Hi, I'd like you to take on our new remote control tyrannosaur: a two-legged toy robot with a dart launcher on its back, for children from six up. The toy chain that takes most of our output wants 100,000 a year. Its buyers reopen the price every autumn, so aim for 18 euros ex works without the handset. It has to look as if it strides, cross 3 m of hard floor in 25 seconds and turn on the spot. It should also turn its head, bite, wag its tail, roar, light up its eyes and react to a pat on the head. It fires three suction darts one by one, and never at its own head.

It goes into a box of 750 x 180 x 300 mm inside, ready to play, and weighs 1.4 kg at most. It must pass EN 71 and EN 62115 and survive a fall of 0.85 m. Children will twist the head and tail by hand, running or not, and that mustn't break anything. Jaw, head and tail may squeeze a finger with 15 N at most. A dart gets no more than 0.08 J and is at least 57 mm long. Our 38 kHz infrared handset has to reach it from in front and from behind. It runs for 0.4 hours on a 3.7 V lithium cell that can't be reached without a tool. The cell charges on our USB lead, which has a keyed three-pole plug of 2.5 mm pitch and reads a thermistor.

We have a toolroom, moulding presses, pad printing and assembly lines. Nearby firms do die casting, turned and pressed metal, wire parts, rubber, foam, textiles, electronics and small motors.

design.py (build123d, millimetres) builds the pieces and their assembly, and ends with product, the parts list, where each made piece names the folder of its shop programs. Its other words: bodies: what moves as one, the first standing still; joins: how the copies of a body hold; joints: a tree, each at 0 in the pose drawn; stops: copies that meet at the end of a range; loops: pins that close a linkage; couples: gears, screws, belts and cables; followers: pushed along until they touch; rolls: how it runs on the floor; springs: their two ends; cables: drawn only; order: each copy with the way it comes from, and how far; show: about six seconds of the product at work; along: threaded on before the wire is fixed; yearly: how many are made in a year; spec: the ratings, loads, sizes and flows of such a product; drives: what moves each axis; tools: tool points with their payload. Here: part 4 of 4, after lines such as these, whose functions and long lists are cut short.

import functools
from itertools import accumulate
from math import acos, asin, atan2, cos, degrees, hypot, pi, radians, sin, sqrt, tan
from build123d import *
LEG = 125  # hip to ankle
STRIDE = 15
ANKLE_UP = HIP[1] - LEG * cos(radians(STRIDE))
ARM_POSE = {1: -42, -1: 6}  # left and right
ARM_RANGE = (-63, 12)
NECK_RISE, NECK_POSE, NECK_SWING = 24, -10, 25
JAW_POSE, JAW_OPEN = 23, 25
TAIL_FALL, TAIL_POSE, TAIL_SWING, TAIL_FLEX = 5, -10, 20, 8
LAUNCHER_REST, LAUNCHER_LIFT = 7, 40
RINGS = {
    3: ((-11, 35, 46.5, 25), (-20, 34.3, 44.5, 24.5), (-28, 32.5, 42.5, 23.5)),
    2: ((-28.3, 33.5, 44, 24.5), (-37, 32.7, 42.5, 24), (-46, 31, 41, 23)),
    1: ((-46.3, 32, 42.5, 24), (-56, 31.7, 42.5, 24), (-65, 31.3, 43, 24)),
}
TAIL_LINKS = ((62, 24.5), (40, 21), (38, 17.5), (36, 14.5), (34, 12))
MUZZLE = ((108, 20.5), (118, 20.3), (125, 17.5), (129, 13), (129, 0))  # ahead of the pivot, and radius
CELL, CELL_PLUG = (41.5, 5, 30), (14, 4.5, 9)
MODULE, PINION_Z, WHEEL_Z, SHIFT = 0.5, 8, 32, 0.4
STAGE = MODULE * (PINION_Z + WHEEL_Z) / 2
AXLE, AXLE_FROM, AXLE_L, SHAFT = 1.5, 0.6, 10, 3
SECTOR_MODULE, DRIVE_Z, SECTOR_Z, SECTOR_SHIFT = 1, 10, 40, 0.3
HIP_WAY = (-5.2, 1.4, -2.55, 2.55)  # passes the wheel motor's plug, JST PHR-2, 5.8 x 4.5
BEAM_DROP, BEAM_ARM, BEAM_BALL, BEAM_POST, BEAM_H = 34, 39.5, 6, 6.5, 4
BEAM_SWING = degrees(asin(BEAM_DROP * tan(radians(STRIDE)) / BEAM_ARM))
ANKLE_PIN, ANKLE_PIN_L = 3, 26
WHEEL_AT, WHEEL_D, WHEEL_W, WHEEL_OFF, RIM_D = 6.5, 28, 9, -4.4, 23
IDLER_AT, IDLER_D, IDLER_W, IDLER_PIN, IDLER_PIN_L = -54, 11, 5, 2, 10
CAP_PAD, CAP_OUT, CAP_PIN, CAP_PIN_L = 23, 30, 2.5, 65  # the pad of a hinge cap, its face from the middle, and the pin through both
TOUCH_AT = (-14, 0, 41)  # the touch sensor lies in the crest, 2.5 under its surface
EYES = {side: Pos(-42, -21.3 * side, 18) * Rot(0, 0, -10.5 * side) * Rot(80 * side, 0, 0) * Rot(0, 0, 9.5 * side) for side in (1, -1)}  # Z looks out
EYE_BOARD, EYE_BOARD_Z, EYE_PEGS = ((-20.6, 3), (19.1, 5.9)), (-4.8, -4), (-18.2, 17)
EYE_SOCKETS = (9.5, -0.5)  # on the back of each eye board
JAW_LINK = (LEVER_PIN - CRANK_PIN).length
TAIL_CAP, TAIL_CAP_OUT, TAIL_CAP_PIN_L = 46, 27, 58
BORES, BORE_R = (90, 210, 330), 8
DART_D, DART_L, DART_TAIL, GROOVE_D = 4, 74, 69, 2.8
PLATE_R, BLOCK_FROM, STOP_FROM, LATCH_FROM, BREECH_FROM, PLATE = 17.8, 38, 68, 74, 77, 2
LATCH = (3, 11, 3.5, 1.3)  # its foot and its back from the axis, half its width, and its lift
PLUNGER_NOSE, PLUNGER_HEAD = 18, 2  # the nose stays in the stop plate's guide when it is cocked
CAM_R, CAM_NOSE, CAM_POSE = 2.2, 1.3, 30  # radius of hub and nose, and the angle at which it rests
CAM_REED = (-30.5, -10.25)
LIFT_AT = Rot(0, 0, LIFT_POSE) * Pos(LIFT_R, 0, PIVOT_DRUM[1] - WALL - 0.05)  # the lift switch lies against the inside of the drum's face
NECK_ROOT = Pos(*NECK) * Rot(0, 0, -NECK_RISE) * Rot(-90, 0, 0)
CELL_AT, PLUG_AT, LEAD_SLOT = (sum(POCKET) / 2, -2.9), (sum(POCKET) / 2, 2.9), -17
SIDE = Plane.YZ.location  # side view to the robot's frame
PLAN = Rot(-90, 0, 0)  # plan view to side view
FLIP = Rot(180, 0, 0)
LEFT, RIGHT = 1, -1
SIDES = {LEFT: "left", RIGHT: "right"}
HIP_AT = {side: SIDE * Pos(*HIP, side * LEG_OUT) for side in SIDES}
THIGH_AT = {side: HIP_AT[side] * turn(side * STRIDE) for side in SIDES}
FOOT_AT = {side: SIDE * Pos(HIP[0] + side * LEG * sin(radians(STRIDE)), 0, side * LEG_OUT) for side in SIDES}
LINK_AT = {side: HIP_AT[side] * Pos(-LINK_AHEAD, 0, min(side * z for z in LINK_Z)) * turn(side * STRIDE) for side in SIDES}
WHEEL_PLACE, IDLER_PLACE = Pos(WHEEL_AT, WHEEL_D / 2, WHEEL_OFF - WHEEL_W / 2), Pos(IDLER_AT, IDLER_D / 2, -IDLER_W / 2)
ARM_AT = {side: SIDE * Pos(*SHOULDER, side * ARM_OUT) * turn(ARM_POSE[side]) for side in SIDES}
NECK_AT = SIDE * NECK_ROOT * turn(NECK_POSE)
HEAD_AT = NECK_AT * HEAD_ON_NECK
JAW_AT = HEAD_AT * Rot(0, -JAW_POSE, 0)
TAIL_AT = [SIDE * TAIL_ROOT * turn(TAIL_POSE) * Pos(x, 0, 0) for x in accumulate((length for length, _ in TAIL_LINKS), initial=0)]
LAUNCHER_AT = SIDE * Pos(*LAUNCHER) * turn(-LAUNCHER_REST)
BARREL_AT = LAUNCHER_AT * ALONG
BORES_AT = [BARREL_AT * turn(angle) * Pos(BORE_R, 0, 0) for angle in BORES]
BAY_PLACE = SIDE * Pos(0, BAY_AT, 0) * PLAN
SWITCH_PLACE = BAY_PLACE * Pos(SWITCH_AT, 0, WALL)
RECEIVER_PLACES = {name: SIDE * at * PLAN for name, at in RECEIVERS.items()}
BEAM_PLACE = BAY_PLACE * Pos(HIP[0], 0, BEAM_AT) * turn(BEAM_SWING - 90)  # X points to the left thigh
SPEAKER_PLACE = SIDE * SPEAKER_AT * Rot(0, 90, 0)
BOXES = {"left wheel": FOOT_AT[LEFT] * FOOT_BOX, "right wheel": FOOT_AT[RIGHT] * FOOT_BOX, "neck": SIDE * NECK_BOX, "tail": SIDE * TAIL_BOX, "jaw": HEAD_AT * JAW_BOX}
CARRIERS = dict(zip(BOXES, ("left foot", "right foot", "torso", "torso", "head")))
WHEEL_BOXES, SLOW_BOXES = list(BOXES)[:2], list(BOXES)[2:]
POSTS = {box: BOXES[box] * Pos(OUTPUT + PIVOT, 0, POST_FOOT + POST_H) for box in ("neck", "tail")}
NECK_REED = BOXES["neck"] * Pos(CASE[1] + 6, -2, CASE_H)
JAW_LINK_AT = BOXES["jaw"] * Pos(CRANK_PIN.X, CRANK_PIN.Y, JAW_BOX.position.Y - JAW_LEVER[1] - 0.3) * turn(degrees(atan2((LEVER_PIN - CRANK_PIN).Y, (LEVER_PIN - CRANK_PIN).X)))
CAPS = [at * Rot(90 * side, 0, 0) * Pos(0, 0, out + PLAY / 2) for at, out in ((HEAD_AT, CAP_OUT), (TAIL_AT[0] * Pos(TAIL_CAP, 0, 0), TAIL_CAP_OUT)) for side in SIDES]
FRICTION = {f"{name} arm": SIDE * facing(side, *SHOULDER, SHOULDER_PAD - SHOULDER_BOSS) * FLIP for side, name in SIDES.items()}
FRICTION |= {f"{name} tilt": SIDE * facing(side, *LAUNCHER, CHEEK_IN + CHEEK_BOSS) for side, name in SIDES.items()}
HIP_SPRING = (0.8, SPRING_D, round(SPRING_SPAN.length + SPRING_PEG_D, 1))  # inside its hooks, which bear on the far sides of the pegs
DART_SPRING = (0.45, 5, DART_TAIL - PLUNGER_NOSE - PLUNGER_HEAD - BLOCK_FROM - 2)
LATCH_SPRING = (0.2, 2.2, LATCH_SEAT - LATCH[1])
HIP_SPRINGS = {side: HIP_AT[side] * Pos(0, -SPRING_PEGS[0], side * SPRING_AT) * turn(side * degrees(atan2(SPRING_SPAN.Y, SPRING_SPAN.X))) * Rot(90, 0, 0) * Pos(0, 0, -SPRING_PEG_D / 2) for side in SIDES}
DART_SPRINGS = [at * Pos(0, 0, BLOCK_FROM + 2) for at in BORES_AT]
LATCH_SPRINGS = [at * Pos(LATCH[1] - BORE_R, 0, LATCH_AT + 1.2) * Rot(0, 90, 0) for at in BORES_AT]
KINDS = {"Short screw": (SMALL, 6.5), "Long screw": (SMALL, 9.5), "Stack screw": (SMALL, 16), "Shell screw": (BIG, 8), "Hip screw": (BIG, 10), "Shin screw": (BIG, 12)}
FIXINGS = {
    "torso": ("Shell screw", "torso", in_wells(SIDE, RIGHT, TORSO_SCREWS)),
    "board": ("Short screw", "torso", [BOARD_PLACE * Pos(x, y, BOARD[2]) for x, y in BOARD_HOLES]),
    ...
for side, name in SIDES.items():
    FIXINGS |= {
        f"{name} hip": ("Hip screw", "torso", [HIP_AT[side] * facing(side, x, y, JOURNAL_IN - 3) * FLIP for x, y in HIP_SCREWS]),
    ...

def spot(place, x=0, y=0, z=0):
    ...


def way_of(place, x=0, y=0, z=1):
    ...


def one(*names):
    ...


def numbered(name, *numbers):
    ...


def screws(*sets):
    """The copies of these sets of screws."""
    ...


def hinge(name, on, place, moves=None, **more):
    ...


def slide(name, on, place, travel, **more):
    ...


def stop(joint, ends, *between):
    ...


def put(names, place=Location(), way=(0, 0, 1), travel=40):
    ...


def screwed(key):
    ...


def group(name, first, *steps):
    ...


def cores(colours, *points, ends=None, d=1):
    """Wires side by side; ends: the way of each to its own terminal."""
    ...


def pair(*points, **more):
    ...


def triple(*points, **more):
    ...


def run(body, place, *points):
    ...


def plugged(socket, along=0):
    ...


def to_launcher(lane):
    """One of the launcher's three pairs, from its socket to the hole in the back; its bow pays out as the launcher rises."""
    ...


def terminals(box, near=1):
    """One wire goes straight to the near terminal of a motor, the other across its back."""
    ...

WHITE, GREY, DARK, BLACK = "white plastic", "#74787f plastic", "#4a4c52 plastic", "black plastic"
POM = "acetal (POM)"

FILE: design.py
HANDS = ("Left", "Right")
HALVES = ("Upper", "Lower")

MADE = (
    ("ABS", WHITE, [f"{hand} {piece}" for hand in HANDS for piece in ("torso", "cheek", "thigh", "thigh back", "foot", "foot back", "arm", "arm back")]),
    ("ABS", WHITE, [f"{half} ring {k}" for half in HALVES for k in sorted(RINGS)] + [f"{half} tail {k + 1}" for half in HALVES for k in range(len(TAIL_LINKS))]),
    ("ABS", WHITE, ["Skull", "Battery box", "Hatch", "Sole", "Shin"]),
    ("ABS", GREY, ["Left thigh panel", "Right thigh panel", "Upper collar", "Lower collar", "Throat", "Jaw"]),
    ("ABS", GREY, ["Upper cone", "Lower cone"]),
    ("ABS", DARK, ["Left barrel", "Right barrel", "Muzzle", "Spring block", "Stop plate", "Breech", "Palate", "Tooth insert", "Hinge cap"]),
    ("PA6-GF30", BLACK, ["Gear case", "Gear lid", "Pivot lid"]),
    (POM, WHITE, ["Motor pinion", "Compound gear", "Output gear", "Drive pinion", "Clutch spider", "Left hip connector", "Right hip connector", "Walking beam", "Wheel", "Idler", "Neck connector", "Tail rocker", "Jaw crank", "Jaw link", "Index arm", "Cam", "Latch", "Plunger"]),
    ("TPE", BLACK, ["Crest", "Toe claws", "Heel spur", "Left hand", "Right hand", "Dart cup"]),
    ("rubber NR", "black rubber", ["Tyre"]),
    ("PP", DARK, ["Dart"]),
    ("PC", "#1b2433 plastic", ["Left eye", "Right eye"]),  # smoked: the lights behind shine through
    ("cold-heading steel C10C", "steel", ["Wheel shaft", "Stub shaft", "Crank shaft"]),
    ("galvanised steel DX51D", "zinc steel", ["Level link"]),
    ("spring steel", "steel", ["Hip spring", "Dart spring", "Latch spring"]),
    ("FR4", "#1f6b34 plastic", ["Main board", "Eye board"]),
)
MOTOR_NAME = "small brushed DC motor 130 with knurled shaft and suppression capacitor, 3.7 V"
MOTORS = {"Fast motor": f"{MOTOR_NAME}, 9000 rpm, stalls at 0.6 A", "Slow motor": f"{MOTOR_NAME}, 5000 rpm, stalls at 0.2 A"}
GEAR_MOTOR_NAME = "N20 gear motor with D shaft, 3 V, 60 rpm, stalls at 0.3 A"
SWITCH_NAME = "slide switch on leads, 12.7 x 6.9, 4 mm travel, 3 A"
pieces = {name: {"folder": name.lower().replace(" ", "_"), "material": material, "finish": finish} for material, finish, names in MADE for name in names}
pieces |= {kind: {"bought": f"TAPPING {d}x{length}"} for kind, (d, length) in KINDS.items()}
pieces |= {kind: {"bought": name, "finish": "zinc steel", "material": "steel", "grams": 16.6} for kind, name in MOTORS.items()}
pieces |= {f"{kind} shaft": {"bought": name, "finish": "steel", "material": "steel", "grams": 0.27} for kind, name in MOTORS.items()}
pieces |= {
    "Gear motor": {"bought": GEAR_MOTOR_NAME, "finish": "zinc steel", "material": "steel", "grams": 9.3},
    "Gear motor shaft": {"bought": GEAR_MOTOR_NAME, "finish": "steel", "material": "steel", "grams": 0.7},
    "Cell": {"bought": "sleeved lithium polymer cell 503040, 3.7 V, 600 mAh, 10 C, with protection circuit, thermistor and three leads", "finish": "aluminium", "grams": 12.75},
    "Cell plug": {"bought": "keyed wire-to-wire connector, three poles, 2.5 mm pitch, 3 A", "finish": WHITE, "grams": 0.55},
    "Speaker": {"bought": "loudspeaker 28 mm, 8 ohm, 2 W", "finish": "zinc steel", "grams": 5.5},
    "Switch": {"bought": SWITCH_NAME, "finish": "zinc steel", "grams": 1.54},
    "Switch lever": {"bought": SWITCH_NAME, "finish": BLACK, "grams": 0.3},
    "Reed switch": {"bought": "moulded reed switch 11 x 2.5, normally open", "finish": BLACK, "grams": 0.2},
    "Receiver": {"bought": "infrared receiver module 38 kHz, 3.3 V, on leads", "finish": BLACK, "grams": 0.25},
    "Touch sensor": {"bought": "capacitive touch module TTP223, 15 x 11, 3.3 V, on leads", "finish": "#b02020 plastic", "grams": 0.4},
    "Lift switch": {"bought": "push-type detector switch 6 x 3.4 x 5, normally open, 1.8 mm travel", "finish": BLACK, "grams": 0.3},
    "Hatch screw": {"bought": "ISO7045 M2x6"},
    "Insert": {"bought": "INSERT M2x4"},
    "Retaining washer": {"bought": "nylon retaining washer for M2, 4.8 x 0.4", "finish": WHITE, "material": "PA6", "grams": 0.01},
    "Magnet": {"bought": "MAGNET 3x2"},
    "Gear axle": {"bought": f"ISO2338 {AXLE}x{AXLE_L}"},
    "Ankle pin": {"bought": f"ISO2338 {ANKLE_PIN}x{ANKLE_PIN_L}"},
    "Idler pin": {"bought": f"knurled axle pin {IDLER_PIN} x {IDLER_PIN_L}", "finish": "steel", "material": "steel", "grams": 0.24},
    "Jaw pin": {"bought": f"axle pin {CAP_PIN} x {CAP_PIN_L}, knurled at both ends", "finish": "steel", "material": "steel", "grams": 2.5},
    "Cap pin": {"bought": f"axle pin {CAP_PIN} x {TAIL_CAP_PIN_L}, knurled at both ends", "finish": "steel", "material": "steel", "grams": 2.23},
    "Link washer": {"bought": "ISO7089 M2.5"},
    "Large washer": {"bought": "large washer ISO 7093 M3, 3.2 x 9 x 0.8", "finish": "zinc steel", "material": "steel", "grams": 0.35},
    "Wave washer": {"bought": "wave spring washer 6.3 x 9 x 0.2, free height 1.1, 35 N at 0.6", "finish": "steel", "material": "spring steel", "grams": 0.05},
}

RINGS_AND_COLLAR = [f"{half} {piece}-1" for half in HALVES for piece in ("collar", "ring 1", "ring 2", "ring 3")]
TAIL_HALVES = [one(*(f"{half} {piece}" for half in HALVES)) for piece in (*(f"tail {k + 1}" for k in range(len(TAIL_LINKS))), "cone")]
bodies = {
    "torso": one("Left torso", "Right torso"),
    "switch": one("Switch lever"),
    "beam": one("Walking beam"),
    "head": RINGS_AND_COLLAR + one("Neck connector", "Magnet", "Skull", "Throat", "Crest", "Palate", "Touch sensor", "Left eye", "Right eye", "Jaw pin") + numbered("Eye board", 1, 2) + numbered("Hinge cap", 1, 2),
    "jaw": one("Jaw", "Tooth insert"),
    "jaw link": one("Jaw link"),
    **{f"tail {k}": list(halves) for k, halves in enumerate(TAIL_HALVES, 1)},
    "launcher": one("Left barrel", "Right barrel", "Muzzle", "Spring block", "Stop plate", "Breech", "Gear motor", "Lift switch") + ["Reed switch-2", *numbered("Large washer", 3, 4), *numbered("Wave washer", 3, 4), *numbered("Dart spring", 1, 2, 3), *numbered("Latch spring", 1, 2, 3)],
    "cam": one("Gear motor shaft", "Index arm", "Cam") + ["Magnet-2"],
}
bodies["tail 1"] += one("Tail rocker", "Cap pin") + numbered("Hinge cap", 3, 4)
joints = [
    slide("switch", "torso", SWITCH_PLACE * Rot(0, 90, 0), 4, holds_by=one("Switch", "Switch lever")),
    hinge("neck", "torso", NECK_AT, "head", range=[-NECK_SWING - NECK_POSE, NECK_SWING - NECK_POSE]),
    hinge("jaw", "head", HEAD_AT * Rot(90, 0, 0), range=[-JAW_POSE, JAW_OPEN - JAW_POSE]),
    hinge("tail", "torso", TAIL_AT[0], "tail 1", range=[-TAIL_SWING - TAIL_POSE, TAIL_SWING - TAIL_POSE]),
    *(hinge(f"tail {k + 1}", f"tail {k}", TAIL_AT[k], range=[-TAIL_FLEX, TAIL_FLEX]) for k in range(1, len(TAIL_AT))),
    hinge("launcher", "torso", LAUNCHER_AT * FLIP, range=[0, LAUNCHER_LIFT], holds_by=["Wave washer-3", "Left cheek-1"]),
    hinge("cam", "launcher", BARREL_AT),
    hinge("beam", "torso", BEAM_PLACE),
]
stops = stop("launcher", (0, LAUNCHER_LIFT), "Left barrel-1", "Left cheek-1") + stop("jaw", (-JAW_POSE,), "Tooth insert-1", "Palate-1")
stops += stop("neck", (-NECK_SWING - NECK_POSE, NECK_SWING - NECK_POSE), "Neck connector-1", "Pivot lid-1") + stop("tail", (-TAIL_SWING - TAIL_POSE, TAIL_SWING - TAIL_POSE), "Tail rocker-1", "Pivot lid-2")
stops += [s for k in range(1, len(TAIL_AT)) for s in stop(f"tail {k + 1}", (-TAIL_FLEX, TAIL_FLEX), TAIL_HALVES[k][0], TAIL_HALVES[k - 1][0])]
loops = [{"between": ["jaw link", "jaw"], "at": spot(JAW_LINK_AT, JAW_LINK), "axis": way_of(JAW_LINK_AT)}]
joins = [["Left eye-1", "Skull-1", "glue"], ["Right eye-1", "Skull-1", "glue"], ["Touch sensor-1", "Crest-1", "glue"], ["Crest-1", "Skull-1", "snap"], ["Crest-1", "Skull-1", "glue"], ["Reed switch-1", "Pivot lid-1", "glue"],
         ["Lift switch-1", "Left barrel-1", "glue"], ["Reed switch-2", "Left barrel-1", "glue"], ["Magnet-2", "Index arm-1", "press"], ["Index arm-1", "Gear motor shaft-1", "press"],
         ["Eye board-1", "Left eye-1", "glue"], ["Eye board-2", "Right eye-1", "glue"], ["Magnet-1", "Neck connector-1", "press"], ["Cam-1", "Gear motor shaft-1", "press"],
         ["Insert-1", "Battery box-1", "press"], ["Insert-2", "Battery box-1", "press"],
         ["Muzzle-1", "Left barrel-1", "glue"], ["Muzzle-1", "Right barrel-1", "glue"], ["Tail rocker-1", "Upper tail 1-1", "snap"], ["Tail rocker-1", "Lower tail 1-1", "snap"],
         *([f"Hinge cap-{k}", "Jaw pin-1" if k < 3 else "Cap pin-1", "press"] for k in (1, 2, 3, 4))]
couples, followers, springs, drives, order, cables = [], [], [], [], [], []
DOWN, TO_RIGHT = (0, 0, -1), (0, 0, -1)

# Gearboxes: kind and number of the motor, lid, output shaft, what is pressed on that shaft, and the tyre or the clutch drum round it
OUTPUTS = (("Fast motor", 1, "Gear lid-1", "Wheel shaft-1", "Wheel-1", "Tyre-1"), ("Fast motor", 2, "Gear lid-2", "Wheel shaft-2", "Wheel-2", "Tyre-2"), ("Slow motor", 1, "Pivot lid-1", "Stub shaft-1", "Clutch spider-1", "Drive pinion-1"),
           ("Slow motor", 2, "Pivot lid-2", "Stub shaft-2", "Clutch spider-2", "Drive pinion-2"), ("Slow motor", 3, "Gear lid-3", "Crank shaft-1", "Clutch spider-3", "Jaw crank-1"))
RATIO = WHEEL_Z / PINION_Z
for n, ((box, at), (kind, k, lid, shaft, carried, rim)) in enumerate(zip(BOXES.items(), OUTPUTS), 1):
    motor, rotor = f"{kind}-{k}", f"{kind} shaft-{k}"
    case, pinion, first, last = (f"{name}-{n}" for name in ("Gear case", "Motor pinion", "Compound gear", "Output gear"))
    second, axles, output = f"Compound gear-{n + len(BOXES)}", numbered("Gear axle", n, n + len(BOXES)), box if "wheel" in box else f"{box} output"
    train = {f"{box} rotor": [pinion, rotor], f"{box} gear 1": [first], f"{box} gear 2": [second], output: [last, shaft, carried, rim]}
    bodies[CARRIERS[box]] = bodies.get(CARRIERS[box], []) + [case, lid, motor, *axles]
    bodies |= train
    joints += [hinge(name, CARRIERS[box], at * Pos(k * STAGE, 0, 5)) for k, name in enumerate(train)]
    couples += [{"follows": a, "drive": b, "ratio": -RATIO, "between": [train[a][0], train[b][0]]} for a, b in zip(list(train)[-2::-1], list(train)[::-1])]
    joins += [[motor, case, "glue"]] + [[a, b, "press"] for a, b in ((pinion, rotor), (last, shaft), (carried, shaft))] + [[rim, carried, "press"]] * (box in WHEEL_BOXES)
    rated, peak, speed = (0.09, 0.22, 100) if box in POSTS else (0.033, 0.08, 660) if box in WHEEL_BOXES else (0.07, 0.17, 120)
    drives.append({"joint": box, "by": [motor, rotor], "rated": rated, "peak": peak, "speed": speed})
    if box == "jaw":
        order.append(group("crank", shaft, put(rim, at), put(carried, at)))
    order.append(group(f"{box} drive", case, put([motor, rotor], at, DOWN), put(pinion, at), put(axles, at), put(first, at), put(second, at), put("@crank", at, DOWN) if box == "jaw" else put(shaft, at),
                       put(last, at), put(lid, at), screwed(f"{box} lid"), *(put(part, at, DOWN) for part in (carried, rim) if box in WHEEL_BOXES)))
couples += [{"follows": f"{box} output", "drive": box, "ratio": -SECTOR_Z / DRIVE_Z, "between": [f"Drive pinion-{n}", sector]} for n, (box, sector) in enumerate(zip(POSTS, one("Neck connector", "Tail rocker")), 1)]
joints.append(hinge("jaw link", "jaw output", JAW_LINK_AT))
drives.append({"joint": "cam", "by": one("Gear motor", "Gear motor shaft"), "rated": 0.045, "peak": 0.17, "speed": 360})

# Legs, arms and the torso's two halves
for n, (side, name) in enumerate(SIDES.items(), 1):
    hand, out, inward, plan = name.title(), (0, 0, side), (0, 0, -side), FOOT_AT[side] * PLAN
    thigh, back, panel, connector, foot, foot_back = one(*(f"{hand} {piece}" for piece in ("thigh", "thigh back", "thigh panel", "hip connector", "foot", "foot back")))
    arm, arm_back, fingers, cheek, flank = one(*(f"{hand} {piece}" for piece in ("arm", "arm back", "hand", "cheek", "torso")))
    shin, link, sole, toes, spur, idler, idler_pin, washer, wave = (f"{piece}-{n}" for piece in ("Shin", "Level link", "Sole", "Toe claws", "Heel spur", "Idler", "Idler pin", "Large washer", "Wave washer"))
    pins, swing, reach = numbered("Ankle pin", 2 * n - 1, 2 * n), sorted((0, -2 * side * STRIDE)), [end - ARM_POSE[side] for end in ARM_RANGE]
    bodies[f"{name} foot"] += [foot, foot_back, sole, toes, spur, idler_pin, *pins]
    bodies |= {f"{name} thigh": [thigh, back, panel, shin], f"{name} link": [link], f"{name} idler": [idler], f"{name} arm": [arm, arm_back, fingers, washer, wave]}
    joints += [hinge(f"{name} hip", "torso", HIP_AT[side], f"{name} thigh", range=swing, lifted=True), hinge(f"{name} ankle", f"{name} thigh", FOOT_AT[side] * Pos(0, ANKLE_UP, 0), f"{name} foot"),
               hinge(f"{name} link", "torso", LINK_AT[side]), hinge(f"{name} idler", f"{name} foot", FOOT_AT[side] * IDLER_PLACE),
               hinge(f"{name} shoulder", "torso", ARM_AT[side], f"{name} arm", range=reach, holds_by=[wave, flank])]
    loops.append({"between": [f"{name} link", f"{name} foot"], "at": spot(LINK_AT[side], 0, -LEG), "axis": way_of(SIDE)})
    # toward the ends of the stride the ball runs down its slot, and a little out of it
    ball_way = way_of(THIGH_AT[side], 0, BEAM_DROP / cos(radians(STRIDE)) - BEAM_DROP, side * BEAM_ARM * (1 - cos(radians(BEAM_SWING))))
    loops.append({"type": "slot", "between": [f"{name} thigh", "beam"], "at": spot(BEAM_PLACE, side * BEAM_ARM), "axis": way_of(SIDE), "along": ball_way})
    stops += stop(f"{name} hip", swing, back, flank) + stop(f"{name} shoulder", reach, arm_back, flank)
    joins += [[panel, thigh, "glue"], [idler_pin, sole, "press"]]
    springs.append({"copy": f"Hip spring-{n}", "from": ["torso", spot(HIP_SPRINGS[side])], "to": [f"{name} thigh", spot(HIP_SPRINGS[side], z=HIP_SPRING[2])]})
    order += [
        group(f"{name} sole", sole, put(idler, plan), put(idler_pin, plan, (0, 1, 0)), put(f"@{name} wheel drive", plan), screwed(f"{name} wheel lugs"), put([toes, spur], plan)),
        group(f"{name} foot", foot_back, put(pins, SIDE, out), put([shin, link], SIDE, out), put(foot, SIDE, out), screwed(f"{name} foot"), put(f"@{name} sole", plan, DOWN), screwed(f"{name} sole")),
        group(f"{name} leg", back, put(connector, SIDE, out), put(f"@{name} foot", SIDE, out, 70), put(f"Link washer-{n}", SIDE, out), screwed(f"{name} link"), put(f"Hip spring-{n}", SIDE, out),
              put(thigh, SIDE, out), screwed(f"{name} thigh"), screwed(f"{name} shin"), put(panel, SIDE, out)),
        group(f"{name} arm", arm_back, put(fingers, SIDE, out), put(arm, SIDE, out), screwed(f"{name} arm")),
        group(f"{name} side", flank, put(cheek, SIDE, out), screwed(f"{name} cheek"), put(f"@{name} arm", SIDE, out), put(wave, SIDE, inward), put(washer, SIDE, inward), screwed(f"{name} arm pivot"),
              put(f"@{name} leg", SIDE, out, 70), screwed(f"{name} hip")),
    ]

# The three bores
DART_STROKE = STOP_FROM - DART_TAIL + PLUNGER_NOSE
for n, (angle, at) in enumerate(zip(BORES, BORES_AT), 1):
    latch, plunger, dart = (f"{piece}-{n}" for piece in ("Latch", "Plunger", "Dart"))
    bodies |= {f"latch {n}": [latch], f"plunger {n}": [plunger], f"dart {n}": [dart, f"Dart cup-{n}"]}
    joints += [slide(f"latch {n}", "launcher", LATCH_SPRINGS[n - 1], LATCH[3]), slide(f"plunger {n}", "launcher", at * Pos(0, 0, DART_TAIL), DART_STROKE),
               slide(f"dart {n}", "launcher", at * Pos(0, 0, DART_TAIL + 30), DART_L - 10, comes_out=True, after={"launcher": 25, "cam": angle - CAM_POSE}, holds_by=[latch, dart])]
    followers += [{"joint": f"latch {n}", "between": [latch, "Cam-1"], "toward": -1}, {"joint": f"plunger {n}", "between": [plunger, dart], "toward": 1}]
    stops += stop(f"plunger {n}", (DART_STROKE,), plunger, "Stop plate-1") + stop(f"latch {n}", (0,), latch, "Breech-1")
    springs += [{"copy": f"Dart spring-{n}", "from": ["launcher", spot(DART_SPRINGS[n - 1])], "to": [f"plunger {n}", spot(DART_SPRINGS[n - 1], z=DART_SPRING[2])]},
                {"copy": f"Latch spring-{n}", "from": [f"latch {n}", spot(LATCH_SPRINGS[n - 1])], "to": ["launcher", spot(LATCH_SPRINGS[n - 1], z=LATCH_SPRING[2])]}]
    joins.append([f"Dart cup-{n}", dart, "overmould"])
    order.append(group(f"dart {n}", dart, put(f"Dart cup-{n}", at)))
for key, (_, body, _) in FIXINGS.items():
    bodies[body] += screws(key)

order += [
    group("left eye", "Left eye-1", put("Eye board-1", HEAD_AT * EYES[LEFT], DOWN)),
    group("right eye", "Right eye-1", put("Eye board-2", HEAD_AT * EYES[RIGHT], DOWN)),
    group("jaw", "Jaw-1", put("Tooth insert-1", JAW_AT), screwed("teeth")),
    group("crest", "Crest-1", put("Touch sensor-1", HEAD_AT, DOWN)),
    group("skull", "Skull-1", put("@crest", HEAD_AT), put("@left eye", HEAD_AT, (0, -1, 0)), put("@right eye", HEAD_AT, (0, 1, 0)),
          put("@jaw drive", HEAD_AT, DOWN), screwed("jaw lugs"), put("Palate-1", HEAD_AT, DOWN), screwed("palate"), put("@jaw", HEAD_AT, DOWN), put("Jaw pin-1", HEAD_AT, (0, 1, 0), 70),
          {"put": one("Jaw link"), "path": [[4 * v for v in way_of(HEAD_AT, 0, 1, 0)], [40 * v for v in way_of(HEAD_AT, *DOWN)]]}),
    group("connector", "Neck connector-1", put("Magnet-1", NECK_AT, DOWN), put("Throat-1", HEAD_AT, DOWN), screwed("fork"), put("@skull", HEAD_AT, travel=70), screwed("throat"),
          put("Hinge cap-1", CAPS[0]), put("Hinge cap-2", CAPS[1])),
    group("neck", "@neck drive", put("Reed switch-1", NECK_AT, DOWN), put("@connector", NECK_AT), put("Large washer-5", NECK_AT), screwed("neck post"), put("Drive pinion-1", NECK_AT), put("Clutch spider-1", NECK_AT),
          put("Upper collar-1", NECK_AT), put("Lower collar-1", NECK_AT, DOWN), screwed("collar"),
          *(step for k in sorted(RINGS) for step in (put(f"Upper ring {k}-1", NECK_AT, travel=60), put(f"Lower ring {k}-1", NECK_AT, DOWN), screwed(f"ring {k}")))),
    group("tail root", "@tail drive", put("Tail rocker-1", TAIL_AT[0]), put("Large washer-6", TAIL_AT[0]), screwed("tail post"), put("Drive pinion-2", TAIL_AT[0]), put("Clutch spider-2", TAIL_AT[0])),
    group("tail", "Upper cone-1", put("Lower cone-1", TAIL_AT[0], DOWN), screwed("cone"),
          *(step for k in range(len(TAIL_LINKS), 0, -1) for step in (put(f"Upper tail {k}-1", TAIL_AT[0]), put(f"Lower tail {k}-1", TAIL_AT[0], DOWN), screwed(f"tail {k}"))),
          put("Cap pin-1", CAPS[2], travel=70), put("Hinge cap-3", CAPS[2]), put("Hinge cap-4", CAPS[3])),
    group("breech", "Breech-1", put(numbered("Latch", 1, 2, 3), BARREL_AT, DOWN), put(numbered("Latch spring", 1, 2, 3), BARREL_AT, DOWN)),
    group("index arm", "Index arm-1", put("Magnet-2", BARREL_AT, DOWN)),
    group("gear motor", one("Gear motor", "Gear motor shaft"), put("@index arm", BARREL_AT)),
    group("stack", "Spring block-1", put(numbered("Dart spring", 1, 2, 3), BARREL_AT), put(numbered("Plunger", 1, 2, 3), BARREL_AT), put("Stop plate-1", BARREL_AT), put("Cam-1", BARREL_AT, travel=60),
          put("@breech", BARREL_AT), screwed("stack"), put("@gear motor", BARREL_AT, DOWN)),
    group("launcher", "Left barrel-1", put(["Reed switch-2", "Lift switch-1"], SIDE, TO_RIGHT), put("@stack", SIDE, TO_RIGHT), put("Right barrel-1", SIDE, TO_RIGHT), screwed("barrel"), put("Muzzle-1", BARREL_AT)),
    group("battery box", "Battery box-1", put(numbered("Insert", 1, 2), BAY_PLACE, DOWN), put(one("Switch", "Switch lever"), BAY_PLACE), put("Walking beam-1", BAY_PLACE), put("Large washer-7", BAY_PLACE), screwed("beam")),
    group("hatch", "Hatch-1", put(numbered("Hatch screw", 1, 2), BAY_PLACE, DOWN), put(numbered("Retaining washer", 1, 2), BAY_PLACE)),
    {"put": ["@left side"]},
    put("Main board-1", SIDE, TO_RIGHT), screwed("board"), put("Speaker-1", SIDE, TO_RIGHT), put(numbered("Receiver", 1, 2), SIDE, TO_RIGHT), put("@battery box", SIDE, TO_RIGHT, 60), screwed("bay"),
    put("@neck", SIDE, TO_RIGHT, 110), screwed("neck lugs"), put("@tail root", SIDE, TO_RIGHT), screwed("tail lugs"), put("@launcher", SIDE, TO_RIGHT, 60),
    put("@right side", SIDE, TO_RIGHT, 90), screwed("torso"),
    *(step for n, pivot in ((3, "left tilt"), (4, "right tilt")) for step in (put(f"Wave washer-{n}", FRICTION[pivot]), put(f"Large washer-{n}", FRICTION[pivot]), screwed(f"{pivot} pivot"))),
    put("@tail", TAIL_AT[0], (1, 0, 0), 60), put("Cell-1", BAY_PLACE, DOWN), put("Cell plug-1", BAY_PLACE, DOWN), put("@hatch", BAY_PLACE, DOWN, 20),
    *(put(f"@dart {n}", at, travel=62) | {"aside": {f"Latch-{n}": [LATCH[3] * v for v in way_of(at, 1, 0, 0)]}} for n, at in enumerate(BORES_AT, 1)),
]

# Supply: the pack gives 3.7 V, 1 A in play and 2.7 A with everything stalled, through 3 A plugs, a resettable fuse and the slide switch. Its third lead is the thermistor's.
# It is unplugged and charged on the maker's USB lead. A regulator makes 3.3 V, 0.1 A for controller, memory, eyes, receivers and touch sensor. There is no brake, encoder, fan or stop button.
# Five H-bridges drive wheels, neck, tail and jaw, and a MOSFET the cam. A wheel stalls at 0.6 A, neck, tail and jaw at 0.2 A, the cam at 0.3 A. Each motor has a pair of 0.14 mm2 wires.
# The controller reads a sense resistor in the wheels' return, and cuts them after a second's stall. A MOSFET pulses the speaker, 0.5 A, through a pair.
# Each of these has its own input and pair: the reed switch that marks an end of the neck's swing, the one that marks each turn of the cam, and the lift switch.
# The cam's MOSFET gets its gate signal through the lift switch, so the cam is off below 21 degrees of lift; a volley that is cut off waits for a new command.
# The cam makes one whole turn for a volley, and stops between two latches. The tail finds its place against its stop, the jaw by shutting; both then run for a time that is set by the measured supply.
# The touch sensor and each receiver have supply, return and signal. The eyes have a common return and three groups, each from a MOSFET, which go on from the right eye to the left one.
# Pack, switch, speaker, launcher and sensors each have a kind of plug that fits no motor's socket. The plugs on the boards are left out
EYE_CORES = ("blue", "green", "yellow", "black")
cables += [
    *triple(*plugged("cell"), *run("torso", SIDE, (-8, 150, 3), (-13, 136, -2.5)), *run("torso", BAY_PLACE * Pos(0, PLUG_AT[1]), (LEAD_SLOT, 0, 37), (LEAD_SLOT, 0, 28), (LEAD_SLOT, 0, 12), (PLUG_AT[0] - 7.1, 0, 5.5)), d=1.2),
    *triple(*run("torso", BAY_PLACE * Pos(*PLUG_AT), (7.1, 0, 5.5), (13, 0, 11), (14, 0, 21), (15, CELL_AT[1] - PLUG_AT[1] + CELL[1] / 2 + 0.1, 27)), d=1.2),
    *pair(*plugged("switch"), *run("torso", SIDE, (19, 152, 9), (32, 138, 12), (34, 124, 8), (32, 113, 0)), ends=[run("torso", SWITCH_PLACE, (x, 0, 11.4)) for x in (0, -4.7)], d=1.2),
    *pair(*plugged("speaker"), *run("torso", SIDE, (-24, 161, 7), (-14, 150, 6), (-15, 134, 10), (-31, 123, 13), (-42, 109, 9)), ends=[run("torso", SPEAKER_PLACE, (x, 9, -7), (x, 9.5, -2.8)) for x in (-2, 2)]),
    *pair(*plugged("neck"), *run("torso", SIDE, (-30, 170, 3), (-16, 160, -5), (-15.5, 140, -7), (-28.5, 125, -6), (-36.5, 112, 0)), ends=terminals("neck", -1)),
    *pair(*plugged("tail"), *run("torso", SIDE, (12, 175, -3), (16, 168, -15), (30, 145, -14), (33, 125, -8)), ends=terminals("tail", -1)),
    *triple(*plugged("front receiver"), *run("torso", SIDE, (-28, 198, 5), (-40, 204, 0)), *run("torso", RECEIVER_PLACES["front receiver"], (8, 0, -4.5), (3.1, 0, -2.3)), d=0.8),
    *triple(*plugged("rear receiver"), *run("torso", SIDE, (8, 197, 2), (35, 197, -6), (62, 195, -5)), *run("torso", RECEIVER_PLACES["rear receiver"], (-9, 0, -4), (-3.1, 0, -2.3)), d=0.8),
    *pair(*plugged("reed"), *run("torso", SIDE, (-44, 180, 9)), *run("torso", BOXES["neck"], (30.5, 12.8, 23.5), (35, 14.5, 14), (42, 14, 8.5), (46, 11, 8)), ends=[run("torso", NECK_REED, (x, 1.4, -1.2)) for x in (-4, 4)], d=0.8),
    *pair(*to_launcher(-1), *run("launcher", LAUNCHER_AT, (-8.9, -18, 0), (-9.2, -13.5, 0), (-13, -11.2, 0), (-21, -11.2, 0)),
          ends=(run("launcher", LAUNCHER_AT, (CAM_REED[0] + 5.6, CAM_REED[1], 1)), run("launcher", LAUNCHER_AT, (-25, -11.2, -0.6), (CAM_REED[0] - 4, CAM_REED[1], -0.1))), d=0.8),
    *pair(*to_launcher(0), *run("launcher", LAUNCHER_AT, (-7.3, -18, 0), (-7, -13, 0)),
          ends=(run("launcher", LAUNCHER_AT, (-2, -5, 0)), run("launcher", LAUNCHER_AT, (-2.6, -7, 1.6), (-2.6, 0, 3.4), (-2.6, 4, 1))), d=0.8),
    *pair(*to_launcher(1), *run("launcher", LAUNCHER_AT, (-5.6, -18, 0), (-4.6, -13.5, 0.5), (1, -10.5, 3)),
          ends=[run("launcher", LAUNCHER_AT * LIFT_AT, (0, y, -9), (0, y, -6.05)) for y in (-1.5, 1.5)], d=0.8),
    *pair(*plugged("jaw"), *run("torso", SIDE, (-45, 183, 5)), *run("torso", SIDE * NECK_ROOT, (16, 6, 9)), *run("head", NECK_AT, (-3, 11, 9), (-25, 10, 10.5), (-52, 11, 13)),
          *run("head", HEAD_AT, (24, 13, 11), (8, 14.5, 14), (-1, 21, 13)), ends=terminals("jaw")),
    *cores(EYE_CORES, *plugged("eyes"), *run("torso", SIDE, (-38, 196, 4)), *run("torso", SIDE * NECK_ROOT, (20, 6, 16)), *run("head", NECK_AT, (-3, 9.5, 14), (-25, 6, 16), (-52, 7, 20)),
           *run("head", HEAD_AT, (20, 10, 20), (-8, 11, 25), (-25, 10, 23)), *run("head", HEAD_AT * EYES[RIGHT], (EYE_SOCKETS[0], 0, EYE_BOARD_Z[0] - 0.2)), d=0.8),
    *cores(EYE_CORES, *run("head", HEAD_AT * EYES[RIGHT], (EYE_SOCKETS[1], 0, EYE_BOARD_Z[0] - 0.2)), *run("head", HEAD_AT, (-45, 0, 17)), *run("head", HEAD_AT * EYES[LEFT], (EYE_SOCKETS[1], 0, EYE_BOARD_Z[0] - 0.2)), d=0.8),
    *triple(*plugged("touch"), *run("torso", SIDE, (-18, 192, 2), (-38, 198, -3)), *run("torso", SIDE * NECK_ROOT, (20, 4, 20)), *run("head", NECK_AT, (-3, 5, 19), (-25, 3, 21), (-52, 3, 25)),
            *run("head", HEAD_AT, (20, 5, 26), (0, 4, 27.5), (TOUCH_AT[0] + 5, 0, 31)), *run("head", HEAD_AT * Pos(*TOUCH_AT), (4.1, 0, -6), (4.1, 0, -1.1)), d=0.8),
]
for side, name in SIDES.items():
    # the right leg's lead has a loop of 80 mm, so that it is plugged in while the halves lie side by side
    to_hip = ((-12, 150, 11), (4, 147, 19), (12, 155, 25)) if side == LEFT else ((-25, 165, 0), (-22, 174, -14), (-26, 189, -21), (-7, 197, -21), (10, 187, -22), (8, 172, -21))
    way = sum(HIP_WAY[:2]) / 2
    cables += pair(*plugged(f"{name} wheel"), *run("torso", SIDE, *to_hip), *run("torso", HIP_AT[side], (way, 0, -11 * side), (way, 0, 5 * side)),
                   *run(f"{name} thigh", THIGH_AT[side], (-1, -7, 15 * side), (6, -28, 17 * side), (10, -55, 9 * side), (9.5, -78, 3 * side - 6), (4, -97, -10)),
                   *run(f"{name} foot", FOOT_AT[side], (-6.5, 50, -10), (-6.5, 38, -11), (WHEEL_AT - 20, 26, -18)), ends=terminals(f"{name} wheel"))

STEP = {"left hip": -2 * STRIDE}
product = {
    "name": "Remote-controlled tyrannosaur with dart launcher",
    "yearly": 100000,
    "pieces": pieces,
    "bodies": bodies,
    "joins": joins,
    "joints": joints,
    "stops": stops,
    "loops": loops,
    "couples": couples,
    "followers": followers,
    "springs": springs,
    "drives": drives,
    "cables": cables,
    "order": order,
    "rolls": {"along": [0, -1, 0], "wheels": [["left wheel", "Tyre-1"], ["right wheel", "Tyre-2"], ["left idler", "Idler-1"], ["right idler", "Idler-2"]]},
    "tools": [{"on": "Muzzle-1", "at": spot(BARREL_AT, z=MUZZLE[-1][0]), "payload_kg": 0.005}],
    "show": [
        {"light": True, "move": {"roll": 65, **STEP, "neck": 32, "jaw": -JAW_POSE, "tail": 28, **{f"tail {k}": -6 for k in range(2, 7)}}, "seconds": 1.5},
        {"move": {"roll": 130, **dict.fromkeys(STEP, 0), "neck": -13, "jaw": 0, "tail": -8, **{f"tail {k}": 6 for k in range(2, 7)}}, "seconds": 1.5},
        {"move": {"neck": 10, "jaw": -JAW_POSE, "tail": 10, **{f"tail {k}": 0 for k in range(2, 7)}, "launcher": 35, "left shoulder": 30, "right shoulder": -45}, "seconds": 1.3},
        *(step for n, angle in enumerate(BORES, 1) for step in ({"move": {"cam": angle - CAM_POSE, "jaw": 0}, "seconds": 0.4}, {"move": {f"dart {n}": DART_L - 10}, "seconds": 0.2})),
    ],
    "spec": {"grams": 1200, "size": [660, 160, None], "volts": 3.7, "run_hours": 0.4},
}
